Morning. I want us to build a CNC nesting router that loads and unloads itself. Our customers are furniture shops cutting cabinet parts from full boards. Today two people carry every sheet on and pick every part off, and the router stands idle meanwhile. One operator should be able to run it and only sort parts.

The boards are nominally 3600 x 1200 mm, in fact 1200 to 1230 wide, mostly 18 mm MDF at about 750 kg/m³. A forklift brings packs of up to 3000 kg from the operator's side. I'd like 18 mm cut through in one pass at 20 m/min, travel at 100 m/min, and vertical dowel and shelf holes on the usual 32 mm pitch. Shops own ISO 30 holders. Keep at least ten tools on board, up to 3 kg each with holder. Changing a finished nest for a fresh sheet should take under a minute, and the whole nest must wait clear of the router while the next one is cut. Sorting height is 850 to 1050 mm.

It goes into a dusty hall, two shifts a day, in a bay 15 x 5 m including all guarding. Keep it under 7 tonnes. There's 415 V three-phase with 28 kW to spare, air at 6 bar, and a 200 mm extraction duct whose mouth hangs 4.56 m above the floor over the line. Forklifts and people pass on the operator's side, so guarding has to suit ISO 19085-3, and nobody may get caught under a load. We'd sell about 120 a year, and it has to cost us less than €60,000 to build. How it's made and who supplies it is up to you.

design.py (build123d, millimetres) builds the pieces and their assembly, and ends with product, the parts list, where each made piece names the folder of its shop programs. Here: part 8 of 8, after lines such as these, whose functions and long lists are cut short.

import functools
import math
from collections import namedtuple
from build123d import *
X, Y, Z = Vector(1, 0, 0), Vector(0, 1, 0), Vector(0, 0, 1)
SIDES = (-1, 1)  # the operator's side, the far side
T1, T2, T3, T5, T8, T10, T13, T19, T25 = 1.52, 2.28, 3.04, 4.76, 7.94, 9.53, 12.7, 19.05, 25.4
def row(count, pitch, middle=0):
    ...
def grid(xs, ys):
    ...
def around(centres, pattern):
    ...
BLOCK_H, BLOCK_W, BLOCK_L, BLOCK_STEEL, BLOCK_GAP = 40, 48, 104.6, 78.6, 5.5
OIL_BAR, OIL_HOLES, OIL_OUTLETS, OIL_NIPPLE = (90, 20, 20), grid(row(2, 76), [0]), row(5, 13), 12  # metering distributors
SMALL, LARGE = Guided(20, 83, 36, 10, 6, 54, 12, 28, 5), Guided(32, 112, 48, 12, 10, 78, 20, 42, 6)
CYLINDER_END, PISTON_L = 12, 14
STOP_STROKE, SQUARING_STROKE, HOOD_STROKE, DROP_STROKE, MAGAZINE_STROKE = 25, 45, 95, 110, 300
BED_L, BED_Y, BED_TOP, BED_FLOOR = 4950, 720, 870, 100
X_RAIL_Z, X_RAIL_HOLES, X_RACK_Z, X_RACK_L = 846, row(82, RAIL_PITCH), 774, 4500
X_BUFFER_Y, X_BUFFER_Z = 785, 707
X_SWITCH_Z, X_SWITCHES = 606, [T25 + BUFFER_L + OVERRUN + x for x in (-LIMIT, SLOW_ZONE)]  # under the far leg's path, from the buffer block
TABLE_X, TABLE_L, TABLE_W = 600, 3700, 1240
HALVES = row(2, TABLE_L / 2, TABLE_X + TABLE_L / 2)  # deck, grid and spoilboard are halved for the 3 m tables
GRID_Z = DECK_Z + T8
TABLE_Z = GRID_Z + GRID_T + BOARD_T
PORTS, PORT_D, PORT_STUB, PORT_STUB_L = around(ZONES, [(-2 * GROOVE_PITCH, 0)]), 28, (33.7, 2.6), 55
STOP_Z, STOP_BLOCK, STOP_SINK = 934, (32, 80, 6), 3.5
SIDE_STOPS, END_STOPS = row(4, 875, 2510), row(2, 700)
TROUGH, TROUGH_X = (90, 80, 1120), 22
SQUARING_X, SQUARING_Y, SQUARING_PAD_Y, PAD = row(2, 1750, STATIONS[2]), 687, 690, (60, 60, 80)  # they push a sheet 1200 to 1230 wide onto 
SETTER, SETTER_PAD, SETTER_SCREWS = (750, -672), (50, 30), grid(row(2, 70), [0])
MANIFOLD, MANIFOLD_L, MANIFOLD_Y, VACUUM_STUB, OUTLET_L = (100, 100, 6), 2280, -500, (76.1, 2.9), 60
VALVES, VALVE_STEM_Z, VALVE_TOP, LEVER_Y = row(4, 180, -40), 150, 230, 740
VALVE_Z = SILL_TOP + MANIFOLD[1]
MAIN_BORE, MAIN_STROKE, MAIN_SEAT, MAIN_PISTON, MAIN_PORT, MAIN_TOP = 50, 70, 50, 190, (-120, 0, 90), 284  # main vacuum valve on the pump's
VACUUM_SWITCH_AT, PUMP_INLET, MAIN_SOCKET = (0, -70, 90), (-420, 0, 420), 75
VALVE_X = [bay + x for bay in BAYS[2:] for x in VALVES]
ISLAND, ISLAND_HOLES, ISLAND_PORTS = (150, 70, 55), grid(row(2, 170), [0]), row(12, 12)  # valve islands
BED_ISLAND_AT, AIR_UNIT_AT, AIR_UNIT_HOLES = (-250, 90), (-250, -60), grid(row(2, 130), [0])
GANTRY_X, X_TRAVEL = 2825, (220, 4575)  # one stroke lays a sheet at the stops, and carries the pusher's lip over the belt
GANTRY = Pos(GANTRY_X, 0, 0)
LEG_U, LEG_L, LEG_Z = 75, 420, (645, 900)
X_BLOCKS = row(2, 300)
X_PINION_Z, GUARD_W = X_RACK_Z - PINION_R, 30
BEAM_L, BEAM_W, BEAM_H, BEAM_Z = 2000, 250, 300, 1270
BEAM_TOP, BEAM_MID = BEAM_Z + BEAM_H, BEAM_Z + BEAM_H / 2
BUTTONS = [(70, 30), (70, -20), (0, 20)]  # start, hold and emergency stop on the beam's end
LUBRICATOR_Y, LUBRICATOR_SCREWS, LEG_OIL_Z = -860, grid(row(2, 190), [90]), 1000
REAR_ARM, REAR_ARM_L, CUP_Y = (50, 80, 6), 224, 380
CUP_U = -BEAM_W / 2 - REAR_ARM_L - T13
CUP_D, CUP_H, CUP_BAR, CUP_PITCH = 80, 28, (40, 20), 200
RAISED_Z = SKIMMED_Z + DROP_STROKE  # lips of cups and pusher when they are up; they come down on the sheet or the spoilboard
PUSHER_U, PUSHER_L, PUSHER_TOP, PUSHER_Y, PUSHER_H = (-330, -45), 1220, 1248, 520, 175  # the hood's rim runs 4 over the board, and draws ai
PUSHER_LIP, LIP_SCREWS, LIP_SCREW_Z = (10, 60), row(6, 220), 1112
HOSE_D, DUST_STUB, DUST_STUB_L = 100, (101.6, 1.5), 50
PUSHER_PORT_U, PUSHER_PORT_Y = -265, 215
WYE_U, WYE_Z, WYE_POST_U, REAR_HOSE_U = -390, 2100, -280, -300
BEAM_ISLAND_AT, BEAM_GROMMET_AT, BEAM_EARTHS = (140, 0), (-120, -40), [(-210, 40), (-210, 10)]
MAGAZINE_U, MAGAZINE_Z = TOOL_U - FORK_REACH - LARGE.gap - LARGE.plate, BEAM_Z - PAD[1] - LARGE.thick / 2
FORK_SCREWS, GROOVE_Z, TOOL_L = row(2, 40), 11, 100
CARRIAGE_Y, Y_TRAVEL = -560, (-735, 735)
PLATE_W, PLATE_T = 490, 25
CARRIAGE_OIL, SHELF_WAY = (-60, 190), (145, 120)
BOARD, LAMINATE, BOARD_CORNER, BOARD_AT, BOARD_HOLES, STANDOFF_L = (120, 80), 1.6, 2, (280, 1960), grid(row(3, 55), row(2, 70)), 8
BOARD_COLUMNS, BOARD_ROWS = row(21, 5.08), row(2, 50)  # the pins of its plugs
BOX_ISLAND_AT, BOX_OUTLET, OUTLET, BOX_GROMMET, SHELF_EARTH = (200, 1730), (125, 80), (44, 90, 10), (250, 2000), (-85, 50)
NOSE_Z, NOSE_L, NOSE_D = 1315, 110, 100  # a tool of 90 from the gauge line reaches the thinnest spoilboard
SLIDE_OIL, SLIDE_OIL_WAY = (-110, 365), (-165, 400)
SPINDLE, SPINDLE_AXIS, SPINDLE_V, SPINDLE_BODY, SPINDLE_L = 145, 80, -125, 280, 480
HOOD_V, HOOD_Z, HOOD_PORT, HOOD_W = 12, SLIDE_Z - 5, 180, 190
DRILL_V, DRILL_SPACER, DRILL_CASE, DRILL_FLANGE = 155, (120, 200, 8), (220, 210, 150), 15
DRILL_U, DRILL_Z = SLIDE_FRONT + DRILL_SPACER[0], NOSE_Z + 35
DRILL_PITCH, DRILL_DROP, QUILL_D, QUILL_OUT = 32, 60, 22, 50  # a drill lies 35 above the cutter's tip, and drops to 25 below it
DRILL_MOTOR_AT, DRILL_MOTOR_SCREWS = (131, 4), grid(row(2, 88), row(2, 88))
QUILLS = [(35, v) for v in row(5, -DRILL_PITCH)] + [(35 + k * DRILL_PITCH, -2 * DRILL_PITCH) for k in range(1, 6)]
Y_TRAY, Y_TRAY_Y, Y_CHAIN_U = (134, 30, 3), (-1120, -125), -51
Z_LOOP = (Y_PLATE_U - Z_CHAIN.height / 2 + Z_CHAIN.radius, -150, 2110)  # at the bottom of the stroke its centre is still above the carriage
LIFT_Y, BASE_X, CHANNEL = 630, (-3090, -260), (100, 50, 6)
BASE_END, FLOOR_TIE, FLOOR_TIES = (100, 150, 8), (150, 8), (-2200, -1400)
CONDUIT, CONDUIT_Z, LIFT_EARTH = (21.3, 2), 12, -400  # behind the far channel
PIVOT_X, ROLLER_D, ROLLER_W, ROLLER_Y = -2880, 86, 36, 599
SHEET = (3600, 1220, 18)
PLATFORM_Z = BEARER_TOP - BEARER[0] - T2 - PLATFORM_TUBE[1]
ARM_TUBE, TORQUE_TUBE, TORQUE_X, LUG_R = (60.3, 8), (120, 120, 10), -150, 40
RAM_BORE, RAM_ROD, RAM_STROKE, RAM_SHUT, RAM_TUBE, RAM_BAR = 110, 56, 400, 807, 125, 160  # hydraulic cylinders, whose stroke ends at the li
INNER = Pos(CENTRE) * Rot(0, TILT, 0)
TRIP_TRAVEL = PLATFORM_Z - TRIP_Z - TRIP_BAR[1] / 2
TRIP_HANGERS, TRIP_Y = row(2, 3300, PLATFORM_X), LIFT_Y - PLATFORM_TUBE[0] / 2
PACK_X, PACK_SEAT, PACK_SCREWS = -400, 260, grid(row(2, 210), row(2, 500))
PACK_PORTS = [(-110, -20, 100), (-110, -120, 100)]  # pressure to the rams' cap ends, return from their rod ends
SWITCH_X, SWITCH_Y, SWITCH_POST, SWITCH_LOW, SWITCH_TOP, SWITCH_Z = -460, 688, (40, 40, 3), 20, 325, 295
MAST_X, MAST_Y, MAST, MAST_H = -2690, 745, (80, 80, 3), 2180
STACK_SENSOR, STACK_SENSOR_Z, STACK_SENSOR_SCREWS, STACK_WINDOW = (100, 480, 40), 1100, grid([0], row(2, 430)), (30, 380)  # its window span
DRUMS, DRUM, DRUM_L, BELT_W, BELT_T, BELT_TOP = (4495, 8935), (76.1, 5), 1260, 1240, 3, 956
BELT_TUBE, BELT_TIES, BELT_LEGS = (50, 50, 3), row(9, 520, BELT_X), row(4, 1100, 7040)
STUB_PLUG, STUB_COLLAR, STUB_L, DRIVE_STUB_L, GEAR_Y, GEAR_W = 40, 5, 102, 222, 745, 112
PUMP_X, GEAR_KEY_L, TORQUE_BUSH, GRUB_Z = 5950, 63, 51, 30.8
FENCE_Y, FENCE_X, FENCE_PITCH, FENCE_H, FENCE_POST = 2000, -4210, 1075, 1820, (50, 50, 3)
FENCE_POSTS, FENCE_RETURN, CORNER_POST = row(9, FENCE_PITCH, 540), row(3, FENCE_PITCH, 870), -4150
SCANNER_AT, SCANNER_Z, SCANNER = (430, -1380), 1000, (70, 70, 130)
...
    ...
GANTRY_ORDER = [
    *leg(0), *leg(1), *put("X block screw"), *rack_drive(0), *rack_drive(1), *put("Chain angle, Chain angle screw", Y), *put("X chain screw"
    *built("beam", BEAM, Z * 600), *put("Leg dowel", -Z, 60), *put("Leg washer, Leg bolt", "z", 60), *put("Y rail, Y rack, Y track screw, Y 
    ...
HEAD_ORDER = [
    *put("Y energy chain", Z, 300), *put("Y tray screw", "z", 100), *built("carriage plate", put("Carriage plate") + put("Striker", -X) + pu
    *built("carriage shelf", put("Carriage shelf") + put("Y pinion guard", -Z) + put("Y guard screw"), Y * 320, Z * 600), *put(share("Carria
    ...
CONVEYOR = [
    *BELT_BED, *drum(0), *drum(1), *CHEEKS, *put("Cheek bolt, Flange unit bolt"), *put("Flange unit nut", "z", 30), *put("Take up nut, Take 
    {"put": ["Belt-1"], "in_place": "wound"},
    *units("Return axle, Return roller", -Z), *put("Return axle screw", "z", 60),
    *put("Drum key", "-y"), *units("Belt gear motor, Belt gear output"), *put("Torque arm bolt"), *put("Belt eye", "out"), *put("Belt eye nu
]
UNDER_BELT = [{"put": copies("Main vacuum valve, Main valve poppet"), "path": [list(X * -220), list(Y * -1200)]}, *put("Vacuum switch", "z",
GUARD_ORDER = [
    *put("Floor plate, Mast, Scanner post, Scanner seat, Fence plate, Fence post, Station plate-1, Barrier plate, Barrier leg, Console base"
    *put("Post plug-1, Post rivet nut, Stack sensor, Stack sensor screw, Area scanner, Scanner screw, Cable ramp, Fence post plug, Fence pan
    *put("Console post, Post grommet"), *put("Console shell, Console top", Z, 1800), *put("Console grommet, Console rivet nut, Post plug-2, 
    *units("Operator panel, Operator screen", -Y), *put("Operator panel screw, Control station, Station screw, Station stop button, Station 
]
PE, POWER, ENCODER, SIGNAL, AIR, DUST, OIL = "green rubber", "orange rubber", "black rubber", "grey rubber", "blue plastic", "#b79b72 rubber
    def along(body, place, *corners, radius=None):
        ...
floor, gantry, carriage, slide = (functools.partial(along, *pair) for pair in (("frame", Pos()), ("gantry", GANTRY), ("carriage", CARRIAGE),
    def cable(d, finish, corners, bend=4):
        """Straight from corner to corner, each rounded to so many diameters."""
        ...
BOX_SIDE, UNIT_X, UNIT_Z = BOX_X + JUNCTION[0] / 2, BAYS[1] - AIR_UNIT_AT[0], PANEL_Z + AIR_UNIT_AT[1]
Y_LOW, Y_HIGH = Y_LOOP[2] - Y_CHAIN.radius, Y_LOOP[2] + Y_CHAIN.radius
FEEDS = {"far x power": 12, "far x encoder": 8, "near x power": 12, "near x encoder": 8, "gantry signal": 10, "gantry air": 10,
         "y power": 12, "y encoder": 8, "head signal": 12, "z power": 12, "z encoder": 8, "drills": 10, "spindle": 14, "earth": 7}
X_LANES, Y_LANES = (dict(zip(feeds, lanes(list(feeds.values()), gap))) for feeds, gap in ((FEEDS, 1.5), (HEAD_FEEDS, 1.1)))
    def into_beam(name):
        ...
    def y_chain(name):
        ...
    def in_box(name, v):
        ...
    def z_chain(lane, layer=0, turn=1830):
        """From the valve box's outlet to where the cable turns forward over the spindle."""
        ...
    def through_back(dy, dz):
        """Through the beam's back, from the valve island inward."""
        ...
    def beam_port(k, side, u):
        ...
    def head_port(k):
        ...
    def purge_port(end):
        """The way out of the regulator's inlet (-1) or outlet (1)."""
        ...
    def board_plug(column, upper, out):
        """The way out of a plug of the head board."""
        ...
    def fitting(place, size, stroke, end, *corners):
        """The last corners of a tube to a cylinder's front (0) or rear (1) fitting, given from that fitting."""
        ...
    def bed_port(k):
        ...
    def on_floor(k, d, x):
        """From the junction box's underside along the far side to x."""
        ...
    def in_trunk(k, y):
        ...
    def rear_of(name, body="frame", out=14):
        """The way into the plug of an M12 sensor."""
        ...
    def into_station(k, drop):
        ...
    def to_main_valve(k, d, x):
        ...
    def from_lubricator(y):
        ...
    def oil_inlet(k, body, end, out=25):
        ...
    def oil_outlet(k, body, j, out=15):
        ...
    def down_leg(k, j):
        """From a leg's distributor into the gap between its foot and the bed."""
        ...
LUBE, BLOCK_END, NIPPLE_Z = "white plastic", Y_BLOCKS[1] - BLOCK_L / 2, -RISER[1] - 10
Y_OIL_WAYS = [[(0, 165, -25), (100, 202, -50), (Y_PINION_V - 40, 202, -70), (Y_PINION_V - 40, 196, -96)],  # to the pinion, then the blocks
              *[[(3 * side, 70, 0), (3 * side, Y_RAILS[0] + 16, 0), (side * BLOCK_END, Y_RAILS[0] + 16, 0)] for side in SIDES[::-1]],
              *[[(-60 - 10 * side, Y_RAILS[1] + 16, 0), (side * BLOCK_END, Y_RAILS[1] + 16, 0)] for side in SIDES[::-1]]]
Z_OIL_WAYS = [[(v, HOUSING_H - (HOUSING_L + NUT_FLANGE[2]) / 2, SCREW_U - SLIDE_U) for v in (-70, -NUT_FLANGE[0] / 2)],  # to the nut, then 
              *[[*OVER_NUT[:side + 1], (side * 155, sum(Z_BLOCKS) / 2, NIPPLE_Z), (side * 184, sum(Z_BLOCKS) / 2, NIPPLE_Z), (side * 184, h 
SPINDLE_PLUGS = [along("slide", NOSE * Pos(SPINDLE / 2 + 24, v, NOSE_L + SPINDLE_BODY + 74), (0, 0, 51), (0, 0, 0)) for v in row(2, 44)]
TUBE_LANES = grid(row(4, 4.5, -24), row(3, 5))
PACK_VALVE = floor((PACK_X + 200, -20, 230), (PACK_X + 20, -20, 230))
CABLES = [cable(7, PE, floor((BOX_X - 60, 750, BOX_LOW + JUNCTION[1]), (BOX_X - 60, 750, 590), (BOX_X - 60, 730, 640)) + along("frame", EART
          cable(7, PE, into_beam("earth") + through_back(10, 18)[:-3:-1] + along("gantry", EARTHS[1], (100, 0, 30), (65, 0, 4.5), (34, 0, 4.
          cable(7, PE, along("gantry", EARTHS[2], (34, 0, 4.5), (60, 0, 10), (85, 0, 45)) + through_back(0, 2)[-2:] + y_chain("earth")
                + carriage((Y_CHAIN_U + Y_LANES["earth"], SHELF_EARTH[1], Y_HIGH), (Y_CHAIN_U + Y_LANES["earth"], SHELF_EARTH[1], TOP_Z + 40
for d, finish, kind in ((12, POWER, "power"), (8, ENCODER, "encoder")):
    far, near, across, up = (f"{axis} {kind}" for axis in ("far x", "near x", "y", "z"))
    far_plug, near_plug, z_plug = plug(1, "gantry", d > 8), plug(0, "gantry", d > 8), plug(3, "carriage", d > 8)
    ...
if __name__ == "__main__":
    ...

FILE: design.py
    CABLES += [
        cable(FEEDS["spindle"], POWER, in_box("spindle", 75) + z_chain(3) + SPINDLE_PLUGS[0]),
        cable(10, POWER, in_box("drills", 75) + z_chain(28, 0, 1850) + slide((440, Z_LOOP[1] - 28, 1850), (440, 60, 1850)) + along("slide", DRILLS * Pos(*DRILL_MOTOR_AT, DRILL_CASE[2]), (66, 0, 350), (66, 0, 160))),
        cable(12, SIGNAL, in_box("head signal", BOARD_AT[0] + BOARD_COLUMNS[9]) + board_plug(9, False, 50)[::-1]),
        cable(6, SIGNAL, in_box("head signal", BOARD_AT[0] + BOARD_COLUMNS[19])[-2:] + board_plug(19, False, 50)[::-1]),
        cable(8, SIGNAL, board_plug(3, True, 45) + carriage((-72, 245, 1880), (-112, 245, 1830), (-112, 245, BOX_ISLAND_AT[1] + ISLAND[1] / 2))),
        cable(8, SIGNAL, board_plug(15, True, 68) + carriage((-49, 308, 1850), (-49, 95, 1850), (20, 95, 1850)) + z_chain(17) + SPINDLE_PLUGS[1]),
        cable(10, SIGNAL, into_beam("gantry signal") + through_back(-14, 14)[::-1]),
        cable(10, AIR, into_beam("gantry air") + through_back(0, -18)[::-1]),
        cable(10, AIR, through_back(16, 0) + y_chain("head air") + carriage((Y_CHAIN_U + Y_LANES["head air"], 60, Y_HIGH), (-108, 60, BOX_ISLAND_AT[1]), (-108, BOX_ISLAND_AT[0] - ISLAND[0] / 2, BOX_ISLAND_AT[1]))),
        cable(8, AIR, head_port(11) + z_chain(-10) + along("slide", NOSE, (0, -15, SPINDLE_L - 6))),
        cable(4, AIR, carriage(*[(-108, BOX_ISLAND_AT[0] + ISLAND[0] / 2 + v, BOX_ISLAND_AT[1]) for v in (0, 80)]) + purge_port(-1)[::-1]),
        cable(4, AIR, purge_port(1) + z_chain(-10, 8, 1860) + along("slide", NOSE, (10, 15, SPINDLE_L + 20), (10, 15, SPINDLE_L - 6))),
        *[cable(4, AIR, head_port(k) + z_chain(*TUBE_LANES[k], 1812) + slide((415, Z_LOOP[1] - TUBE_LANES[k][0], 1812)) + along("slide", DRILLS, (*spot, 1812 - DRILL_Z), (*spot, DRILL_CASE[2] + 12))) for k, spot in enumerate(QUILLS)],
        *[cable(4, AIR, head_port(10) + z_chain(*TUBE_LANES[10 + end], 1812) + slide((365 + 8 * end, -100, 1812), (365 + 8 * end, HOOD_V, 1812)) + along("slide", *fitting(HOOD_CYLINDER, SMALL, HOOD_STROKE, end, (0, 0, 23 + 8 * end), (0, 0, 6)))) for end in (0, 1)],
        *[cable(5, SIGNAL, through_back(-16 + 6 * k, 24 * side - 3 * side * (2 - k)) + gantry((u, BEAM_GROMMET_AT[0] + side * 60, BEAM_MID + z), (u, side * (BEAM_L / 2 - 42), BEAM_MID + z))) for k, (u, z) in enumerate(BUTTONS) for side in SIDES],
        cable(5, SIGNAL, beam_port(0, 0, -225) + gantry((-225, -590, 1310), (-225, -700, 1310), (-200, -700, 1490), (-200, LUBRICATOR_Y + 83, 1490))),
    ]
    for k, side in enumerate(SIDES):
        CABLES += [
            *[cable(4, SIGNAL, through_back(-24 + 5 * j, 4 * side) + gantry((50 + 6 * j, BEAM_GROMMET_AT[0] + side * 60, BEAM_MID)) + rear_of(f"Y limit switch-{2 * k + j + 1}", "gantry", 33 - 6 * j)) for j in (0, 1)],
            cable(4, LUBE, from_lubricator(20 * side) + gantry((-200, side * 780, 1262), (-135, side * 780, 1100)) + oil_inlet(k, "gantry", side)),
            *[cable(4, LUBE, down_leg(k, 2 * j) + gantry((u - 18, side * 764, X_RAIL_Z + 34), (u - 18, side * 764, X_RAIL_Z + 17), (u, side * 764, X_RAIL_Z + 17))) for j, u in enumerate(LEG_U + x - BLOCK_L / 2 for x in X_BLOCKS)],
            cable(4, LUBE, down_leg(k, 4) + gantry((LEG_U - 40, side * 764, X_RAIL_Z + 34), (LEG_U - 40, side * 764, X_PINION_Z + 20), (LEG_U - 40, side * 748, X_PINION_Z + 10))),
            cable(4, AIR, head_port(10) + carriage((BOX_OUTLET[0] - 12, 75, 1730 + 6 * k), (BOX_OUTLET[0] - 12, -10, 1730 + 6 * k), (90, -40 - 6 * k, 1780), (90, -40 - 6 * k, 2220))
                  + along("carriage", BREECHES * Pos(BREECHES_LEGS[k] * DAMPER_AT), (0, ACTUATOR[1] + 30, -110), (0, ACTUATOR[1] + 30, 0), (0, ACTUATOR[1], 0))),
            *[cable(6, AIR, beam_port(1 + end, side, -203) + along("gantry", *fitting(PUSHER_CYLINDERS[k], LARGE, DROP_STROKE, end, (0, 0, 28), (0, 0, 6)))) for end in (0, 1)],
            *[cable(6, AIR, beam_port(3 + end, side, -212) + gantry((-212, side * (300 + 8 * end), 1310), (-416, side * (300 + 8 * end), 1310))
                    + along("gantry", *fitting(CUP_CYLINDERS[k], LARGE, DROP_STROKE, end, (0, side * (80 - 8 * end), 0), (0, side * 6, 0)))) for end in (0, 1)],
            *[cable(6, AIR, beam_port(5 + end, side, -225) + gantry((-225, side * 590, 1310), (-225 - 8 * end, side * 745, 1280), (-225 - 8 * end, side * 745, MAGAZINE_Z - 30))
                    + along("gantry", *fitting(MAGAZINE_CYLINDERS[k], LARGE, MAGAZINE_STROKE, end, (0, -side * 73, 0), (0, -side * 6, 0)))) for end in (0, 1)],
            *[cable(8, OIL, beam_port(8 + j, side, -205) + gantry((-205, side * (CUP_Y + y), 1318), (CUP_U - LARGE.thick / 2, side * (CUP_Y + y), 1318))
                    + along(f"{HANDS[k]} cups", CUP_BARS[k], (0, side * y, CUP_BAR[1] + 20))) for j, y in enumerate(row(2, CUP_PITCH))],
            cable(HOSE_D, DUST, along("gantry", WYE, WYE_LEGS[k] * WYE_LEG, WYE_LEGS[k] * 2 * WYE_LEG) + gantry((REAR_HOSE_U, side * PUSHER_PORT_Y, 1640), (REAR_HOSE_U, side * PUSHER_PORT_Y, 1480))
                  + along("pusher", GANTRY, (PUSHER_PORT_U, side * PUSHER_PORT_Y, 1380), (PUSHER_PORT_U, side * PUSHER_PORT_Y, PUSHER_TOP + DUST_STUB_L)), 1.5),  # a concertina hose, 0.5 m closed and 1 m drawn out
            # bed and lift
            *[cable(5, SIGNAL, on_floor(j, 5, x) + floor((x, X_BUFFER_Y, 2.5), (x, X_BUFFER_Y, X_SWITCH_Z - 45 - 6 * j)) + rear_of(f"X limit switch-{2 * k + j + 1}", out=27 + 6 * j)) for j, x in enumerate(row(2, -6 * side, X_BUFFER_X[k] - 10))],
            *[cable(6, AIR, bed_port(2 + 2 * k + end) + floor((4200, END_STOPS[k] + 40 + 8 * end, 780), (TABLE_X + TABLE_L + SMALL.thick + 6, END_STOPS[k] + 40 + 8 * end, 780))
                    + along("frame", *fitting(STOPS[4 + k], SMALL, STOP_STROKE, end, (0, -40 - 8 * end, 0), (0, -6, 0)))) for end in (0, 1)],
            *[cable(17, OIL, along("frame", Pos(PACK_X, 0, T8), PACK_PORTS[j], (-160, *PACK_PORTS[j][1:])) + floor((PACK_X - 160, side * (200 + 25 * j), 8.5), (FLOOR_TIES[1] + 200, side * (200 + 25 * j), 8.5), (FLOOR_TIES[1] + 100, side * (200 + 25 * j), 17), (-2860, side * (200 + 25 * j), 17))
                    + along(f"{HANDS[k]} barrel", RAM_BARRELS[k], (RAM_END + 60, 0, 180 - 25 * j), (x, 0, 180 - 25 * j), (x, 0, RAM_TUBE / 2 + 25))) for j, x in enumerate(RAM_PORTS)],
            *[cable(5, OIL, rear_of(f"Trip switch-{2 * j + k + 1}", "trip bar", 22)[::-1] + along("platform", Pos(), (x, side * 460, PLATFORM_Z - 4), (PIVOT_X + 60 * (2 * j - 1), side * 460, PLATFORM_Z - 4))
                    + along("inner arms", INNER, *[(u, side * (464 + 6 * j), 75) for u in (-850, *row(2, 200, TORQUE_X), 850)]) + floor((PACK_X - 170, side * 100, 280), (PACK_X, -20, 285), (PACK_X, -20, 248))) for j, x in enumerate(TRIP_HANGERS)],
        ]
    for end, z in enumerate((STOP_Z - 8, STOP_Z + 8 - STOP_STROKE - PISTON_L - 2 * CYLINDER_END)):  # one line to all four side stops, with a branch to each
        to_stop = [along("frame", *fitting(place, SMALL, STOP_STROKE, end, (0, 0, 42), (0, 0, 6))) for place in STOPS[:4]]
        CABLES += [cable(6, AIR, bed_port(end) + floor((700, -500 - 10 * end, 790), (TABLE_X - 5, -500 - 10 * end, 790), (TABLE_X - 5, -500 - 10 * end, z), (TABLE_X - 5, -704, z)) + to_stop[3]), *[cable(6, AIR, way) for way in to_stop[:3]]]
    for end in (0, 1):  # one line to both squaring cylinders, with a branch to the first
        y, z = TABLE_W / 2 + 12, BED_TOP + 12 + 8 * end
        to_finger = [floor((x + 60 + 8 * end, y, z)) + along("frame", *fitting(place, SMALL, SQUARING_STROKE, end, (0, 60 + 8 * end, z - BED_TOP - PAD[1] - SMALL.thick - 6), (0, 60 + 8 * end, 0), (0, 6, 0))) for x, place in zip(SQUARING_X, SQUARERS)]
        CABLES += [cable(6, AIR, bed_port(8 + end) + floor((700, 500 + 10 * end, 790), (TABLE_X - 5, 500 + 10 * end, 790), (TABLE_X - 5, 500 + 10 * end, z), (TABLE_X - 5, y, z)) + to_finger[1]), cable(6, AIR, to_finger[0])]
    PORT_SPOTS = sorted(around(grid(HALVES, [0]), PORTS))
    CONSOLE_WAY = lambda k: on_floor(4 + k, 8, 5100 - 9 * k) + floor((5100 - 9 * k, -900, 4)) + along("frame", DESK * Pos(11 * k - 5, 0, CONSOLE_INLET), (0, 330, 0), (0, 100, 0))
    CABLES += [
        *[cable(34, SIGNAL, floor((x, MANIFOLD_Y, VALVE_Z + VALVE_TOP), (x, MANIFOLD_Y, 700 + 35 * (k % 2)), (*port, 700 + 35 * (k % 2)), (*port, GRID_Z - 1 - PORT_STUB_L)), 3) for k, (x, port) in enumerate(zip(VALVE_X, PORT_SPOTS))],
        cable(76, SIGNAL, along("frame", MANIFOLD_AT, (MANIFOLD_L / 2 + T5 + OUTLET_L, 0, 0), (MANIFOLD_L / 2 + 260, 0, 0)) + along("frame", MAIN_VALVE * Pos(*MAIN_PORT), (-220, 0, 0), (0, 0, 0)), 3),
        cable(76, DUST, along("frame", TROUGH_AT, (0, 0, -TROUGH[1] - OUTLET_L), (0, 0, -500)) + floor((4330, -MANIFOLD_Y, 250), (5000, -MANIFOLD_Y, 250), (5000, 1200, 38), (5000, DUCT_BRANCH[1], 38)) + along("frame", Pos(*DUCT_AT), (0, DUCT_BRANCH[1], 38 - DUCT_AT[2]), DUCT_BRANCH), 3),  # inside the fence, and up to the duct's branch
        cable(MAIN_HOSE_D, "#6b6152 rubber", along("frame", Pos(*DUCT_AT), (0, 0, 0), (0, 0, -380)) + along("carriage", BREECHES, (0, 0, BREECHES_TRUNK + 380), (0, 0, BREECHES_TRUNK))),  # a concertina hose, 1.9 m closed and 3.8 m drawn out; the far corner takes 3.2
        cable(HOSE_D, DUST, along("gantry", WYE, (0, 0, WYE_TRUNK), (0, 0, 260), (0, -200, 260), (50, -270, -130)) + along("carriage", BREECHES, BREECHES_LEGS[0] * 3 * BREECHES_LEG, BREECHES_LEGS[0] * BREECHES_LEG), 1.2),
        cable(HOSE_D, DUST, along("carriage", BREECHES, BREECHES_LEGS[1] * BREECHES_LEG, BREECHES_LEGS[1] * 2.4 * BREECHES_LEG) + along("hood", HOOD, (HOOD_PORT, 0, 480), (HOOD_PORT, 0, T5 + DUST_STUB_L)), 2),  # a concertina hose, 0.75 m closed and 1.5 m drawn out
        cable(10, SIGNAL, floor((BOX_SIDE, 738, 490), (BOX_SIDE + 100, 738, 490)) + along("frame", SERVICE * Pos(*BED_ISLAND_AT), (ISLAND[0] / 2 + 50, 0, 16), (ISLAND[0] / 2, 0, 16))),
        cable(5, SIGNAL, floor((BOX_SIDE, 750, UNIT_Z - 12), (UNIT_X - 53, 750, UNIT_Z - 12))),
        cable(10, AIR, floor((UNIT_X - 53, 750, UNIT_Z + 8), (UNIT_X - 130, 750, UNIT_Z + 8)) + along("frame", SERVICE * Pos(*BED_ISLAND_AT), (130, -24, 16), (ISLAND[0] / 2, -24, 16))),
        cable(5, SIGNAL, in_trunk(2, RISER_Y) + floor((TRUNK_X + 5, RISER_Y, 760), (TABLE_X - 5, -480, 760), (TABLE_X - 5, -480, 933), (TABLE_X - 5, SETTER[1], 933), (SETTER[0] - 20, SETTER[1], 933))),
        cable(6, SIGNAL, in_trunk(3, -900) + along("frame", Pos(*SCANNER_AT), (0, 120, 20), (0, 62, 20), (0, 62, SCANNER_Z + 40), (0, SCANNER[1] / 2, SCANNER_Z + 40))),
        cable(8, SIGNAL, CONSOLE_WAY(0) + along("frame", DESK_POST, (0, -90, POST_INLET - 100), (0, -90, POST_INLET), (0, 0, POST_INLET), (0, 0, SCREEN_Z - 200), (0, 18, SCREEN_Z - 160), (20, 18, SCREEN_Z - 120), (0, 18, SCREEN_Z - 70), (0, 0, SCREEN_Z), (0, -CONSOLE_POST[1] / 2, SCREEN_Z))),
        *[cable(5, SIGNAL, CONSOLE_WAY(1) + along("frame", place, (0, 0, -200), (0, 0, -T5 - 42))) for place in DESK_BUTTONS],
        cable(14, OIL, on_floor(6, 14, PUMP_X + 265) + floor((PUMP_X + 265, 300, 7), (PUMP_X + 265, 300, 345), (PUMP_X + 265, 60, 345))),
        cable(10, OIL, on_floor(7, 10, DRUMS[1] + 63) + along("frame", GEAR_MOTOR, (-63, -170, 233), (-63, -170, GEAR_W / 2 + 115))),
        *[cable(5, SIGNAL, on_floor(8, 5, BELT_EYE_X - 90) + floor((BELT_EYE_X - 90, side * 790, 2.5), (BELT_EYE_X, side * 790, 2.5)) + rear_of(f"Belt eye-{k + 1}", out=30)) for k, side in enumerate(SIDES)],
        cable(8, OIL, on_floor(9, 8, MAST_X + 150) + along("frame", Pos(MAST_X, MAST_Y, 0), (150, 20, 20), (46, 20, 20), (46, 20, 1700), (46, 20, 1830), (170, 0, 1830), (170, 0, 1700), (46, -20, 1640), (46, -20, 1450), (38, -60, 1390),
                                                             (38, -60, STACK_SENSOR_Z + STACK_SENSOR[1] / 2)), 7),
        cable(6, SIGNAL, on_floor(11, 6, FENCE_X + 120) + floor((FENCE_X + 120, FENCE_RETURN[0] - 110, 3), (FENCE_X - 68, FENCE_RETURN[0] - 110, 3)) + into_station(0, 1000)),
        cable(6, SIGNAL, on_floor(12, 6, BELT_LEGS[-1] + 68) + into_station(1, 627)),
        cable(5, SIGNAL, to_main_valve(13, 5, -10) + along("frame", MAIN_VALVE, (-10, 110, MAIN_TOP + 30), (-10, 0, MAIN_TOP + 30), (-10, 0, MAIN_TOP))),
        cable(5, SIGNAL, to_main_valve(14, 5, -20)[:-1] + along("frame", MAIN_VALVE * Pos(*VACUUM_SWITCH_AT), (0, -80, 2.5 - PUMP_INLET[2] - VACUUM_SWITCH_AT[2]), (0, -80, 0), (0, -50, 0))),
        cable(6, AIR, floor((UNIT_X - 53, 770, UNIT_Z), (UNIT_X - 100, 770, UNIT_Z), (UNIT_X - 100, 770, 3), (UNIT_X - 100, 1050, 3)) + to_main_valve(15, 6, 10)[3:] + along("frame", MAIN_VALVE, (10, 110, MAIN_TOP + 30), (10, 0, MAIN_TOP + 30), (10, 0, MAIN_TOP))),
        cable(7, PE, on_floor(16, 7, LIFT_EARTH - 150) + along("frame", EARTHS[4], (150, 3.5 - CHANNEL[0] / 2, 60), (90, 0, 4.5), (34, 0, 4.5))),
        cable(4, SIGNAL, rear_of("Z limit switch-1", "carriage", 29)[::-1] + carriage((SHELF_WAY[0] + 4, SHELF_WAY[1], 1985), (20, 100, 1985)) + board_plug(18, True, 85)[::-1]),
        cable(4, LUBE, from_lubricator(0) + gantry((-200, -760, 1262), (-242, -700, 1325), (-242, -200, 1365)) + through_back(20, -14)[-2:] + y_chain("oil")
              + carriage((Y_CHAIN_U + Y_LANES["oil"], 50, Y_HIGH), (SHELF_WAY[0] - 4, 50, 1690), (SHELF_WAY[0] - 4, SHELF_WAY[1], 1690), (SHELF_WAY[0] - 4, SHELF_WAY[1], BEAM_MID + CARRIAGE_OIL[1])) + oil_inlet(2, "carriage", -1)),
        cable(4, LUBE, y_chain("oil")[-1:] + carriage((Y_CHAIN_U + Y_LANES["oil"], 75, Y_HIGH)) + z_chain(-10, -8, 1860)
              + along("slide", SLIDE * Pos(*SLIDE_OIL_WAY), (0, 0, PLATE_T + 25), (0, 0, -OIL_BAR[2] / 2)) + oil_inlet(3, "slide", 1, 12), 3),
        *[cable(4, LUBE, oil_outlet(2, "carriage", j) + along("carriage", Y_PLATE * Pos(0, 0, -OIL_BAR[2] / 2), *way)) for j, way in enumerate(Y_OIL_WAYS)],
        *[cable(4, LUBE, oil_outlet(3, "slide", j) + along("slide", SLIDE, *way)) for j, way in enumerate(Z_OIL_WAYS)],
        cable(8, SIGNAL, on_floor(10, 8, PACK_X + 200) + floor((PACK_X + 200, -20, 4)) + PACK_VALVE),
        cable(5, SIGNAL, rear_of("Toe guard switch-1", out=25)[::-1] + floor((SWITCH_X, -742, 2.5), (PACK_X + 200, -742, 2.5), (PACK_X + 200, -35, 2.5)) + PACK_VALVE),
        cable(14, OIL, floor((RAMP_X[0], RAMP_Y, 7), (RAMP_X[1] + 70, RAMP_Y, 7), (BASE_X[0] - 25, -500, 70), (BASE_X[0] - 70, -200, 7), (BASE_X[0] - 70, LIFT_Y + CONDUIT[0] / 2, CONDUIT_Z), (BASE_X[1] + 90, LIFT_Y + CONDUIT[0] / 2, CONDUIT_Z),
                             (BASE_X[1] + 90, 170, 7), (BASE_X[1] + 90, 170, 245), (PACK_X + 50, 170, 245))),
    ]

    # ------------------------------------------------------------ A working cycle: fetch a sheet, drill and rout it, clear the table
    FETCH, LAID = X_TRAVEL[0] - GANTRY_X, X_TRAVEL[1] - GANTRY_X
    FED = TABLE_X + TABLE_L + 2 - SHEET_X - SHEET[0] / 2  # the sheet at the end stops
    BEHIND = SHEET_X - SHEET[0] / 2 + FED - PUSHER_U[1] - PUSHER_LIP[0] - 1 - GANTRY_X  # the pusher's lip at the sheet's end
    SWEEP, GRIP = RAISED_Z - TABLE_Z, RAISED_Z - TABLE_Z - SHEET[2]  # the pusher on the spoilboard, the cups on the sheet
    PLUNGE = TABLE_Z + SHEET[2] + 1 - NOSE_Z + TOOL_L  # cutter and brush at the sheet's face
    cups = lambda drop: {f"{hand} cups": drop for hand in HANDS}
    stops = lambda rise: {f"stop {k + 1}": rise for k in range(len(STOPS))}
    fingers = lambda out: {f"squaring {k + 1}": out for k in range(len(SQUARERS))}
    drills = lambda drop: {f"drill {k + 1}": drop for k in range(5)}

    hood = lambda down: {"hood": down * HOOD_STROKE, "hood damper": down * 90, "pusher damper": down * 90}
    SHOW = [
        {"move": {"x": FETCH, "y": -CARRIAGE_Y, "near ram": -60, "far ram": -60}, "seconds": 0.8},
        {"move": {"near ram": 0, "far ram": 0}, "seconds": 0.4},
        {"move": cups(GRIP), "seconds": 0.2},
        {"move": {"x": FETCH + FED, "feed": FED, **stops(STOP_STROKE)}, "seconds": 1.5},
        {"move": {**cups(0), **fingers((TABLE_W - SHEET[1]) / 2)}, "seconds": 0.2},
        {"move": {"vacuum": MAIN_STROKE}, "seconds": 0.1},
        {"move": {**fingers(0), **stops(0), "x": 0, "y": 100, "z": PLUNGE + DRILL_DROP + NOSE_Z - DRILL_Z, "drill motor": 720}, "seconds": 0.5},
        {"move": {**drills(DRILL_DROP), "drill motor": 1440}, "seconds": 0.2},
        {"move": {**drills(0), "z": PLUNGE, **hood(1), "spindle": 1440}, "seconds": 0.3},
        {"move": {"x": -1500, "spindle": 5040}, "seconds": 0.5},
        {"move": {"y": 1150, "spindle": 8640}, "seconds": 0.4},
        {"move": {"z": 0, **hood(0), "vacuum": 0, "x": BEHIND}, "seconds": 0.4},
        {"move": {"pusher": SWEEP}, "seconds": 0.3},
        {"move": {"x": LAID, "feed": FED + LAID - BEHIND - 1, "belt": 3600}, "seconds": 1.1},
    ]

    SHUT = {f"valve {k + 1}": 90 for k in range(len(VALVE_X))}
    VACUUM = {"of": "air", "bar": 1, "in": point(ZONE_VALVES[0], 0, 0, VALVE_TOP - 5), "out": point(MANIFOLD_AT, MANIFOLD_L / 2 + OUTLET_L, 0, 0), "open": SHUT | {"valve 1": 0}, "shut": SHUT, "bore": 22}  # suction, about 0.8 bar under the room's pressure

    product = {
        "name": "CNC nesting router with load and unload",
        "yearly": 120,
        "pieces": {name: {"folder": SAME_SHAPE.get(name, name).lower().replace(" ", "_"), "material": material, "finish": finish} for (material, finish), names in MADE.items() for name in names.split(", ")} | BOUGHT,
        "bodies": {body: copies(names) for body, names in BODIES.items()},
        "joins": JOINS,
        "joints": JOINTS,
        "loops": LOOPS,
        "couples": COUPLES,
        "stops": [{"joint": "trip bar", "at": 0, "between": ["Trip lug-1", "Trip hanger-1"]}, {"joint": "trip bar", "at": TRIP_TRAVEL, "between": ["Trip bar end-1", "Platform beam-1"]}],
        "drives": DRIVE_LIST,
        "tools": [{"on": "Router cutter-1", "at": point(NOSE, 0, 0, -TOOL_L), "payload_kg": 3}],
        "slings": [["X energy chain-1", "frame", "gantry"], ["Y energy chain-1", "gantry", "carriage"], ["Z energy chain-1", "carriage", "slide"]],
        "tolerances": {"together": [["Leg flange", "Leg seat"]]},
        "cables": CABLES,
        "order": LIFT_ORDER + BED_ORDER + GANTRY_ORDER + HEAD_ORDER + put("Vacuum pump") + built("conveyor", CONVEYOR, Z * 1200) + UNDER_BELT + GUARD_ORDER,
        "show": SHOW,
        "carries": [{"on": copies("Bearer"), "newtons": 29400}],  # a 3000 kg pack on the lift
        "stands": False,
        # screws hold the floor plates and the lift, and hangers the duct; feet, trunk, pump and ramp only stand on the floor by their weight
        "mounted": copies("Bed foot, Belt foot, Base channel, Floor plate, Barrier plate, Fence plate, Console base, Floor anchor, Lift anchor, Floor trunk, Vacuum pump, Cable ramp, Overhead duct"),
        "spec": {"grams": 5600000, "volts": 415, "watts": 28000, "flows": [VACUUM]},  # the mass is an estimate
    }
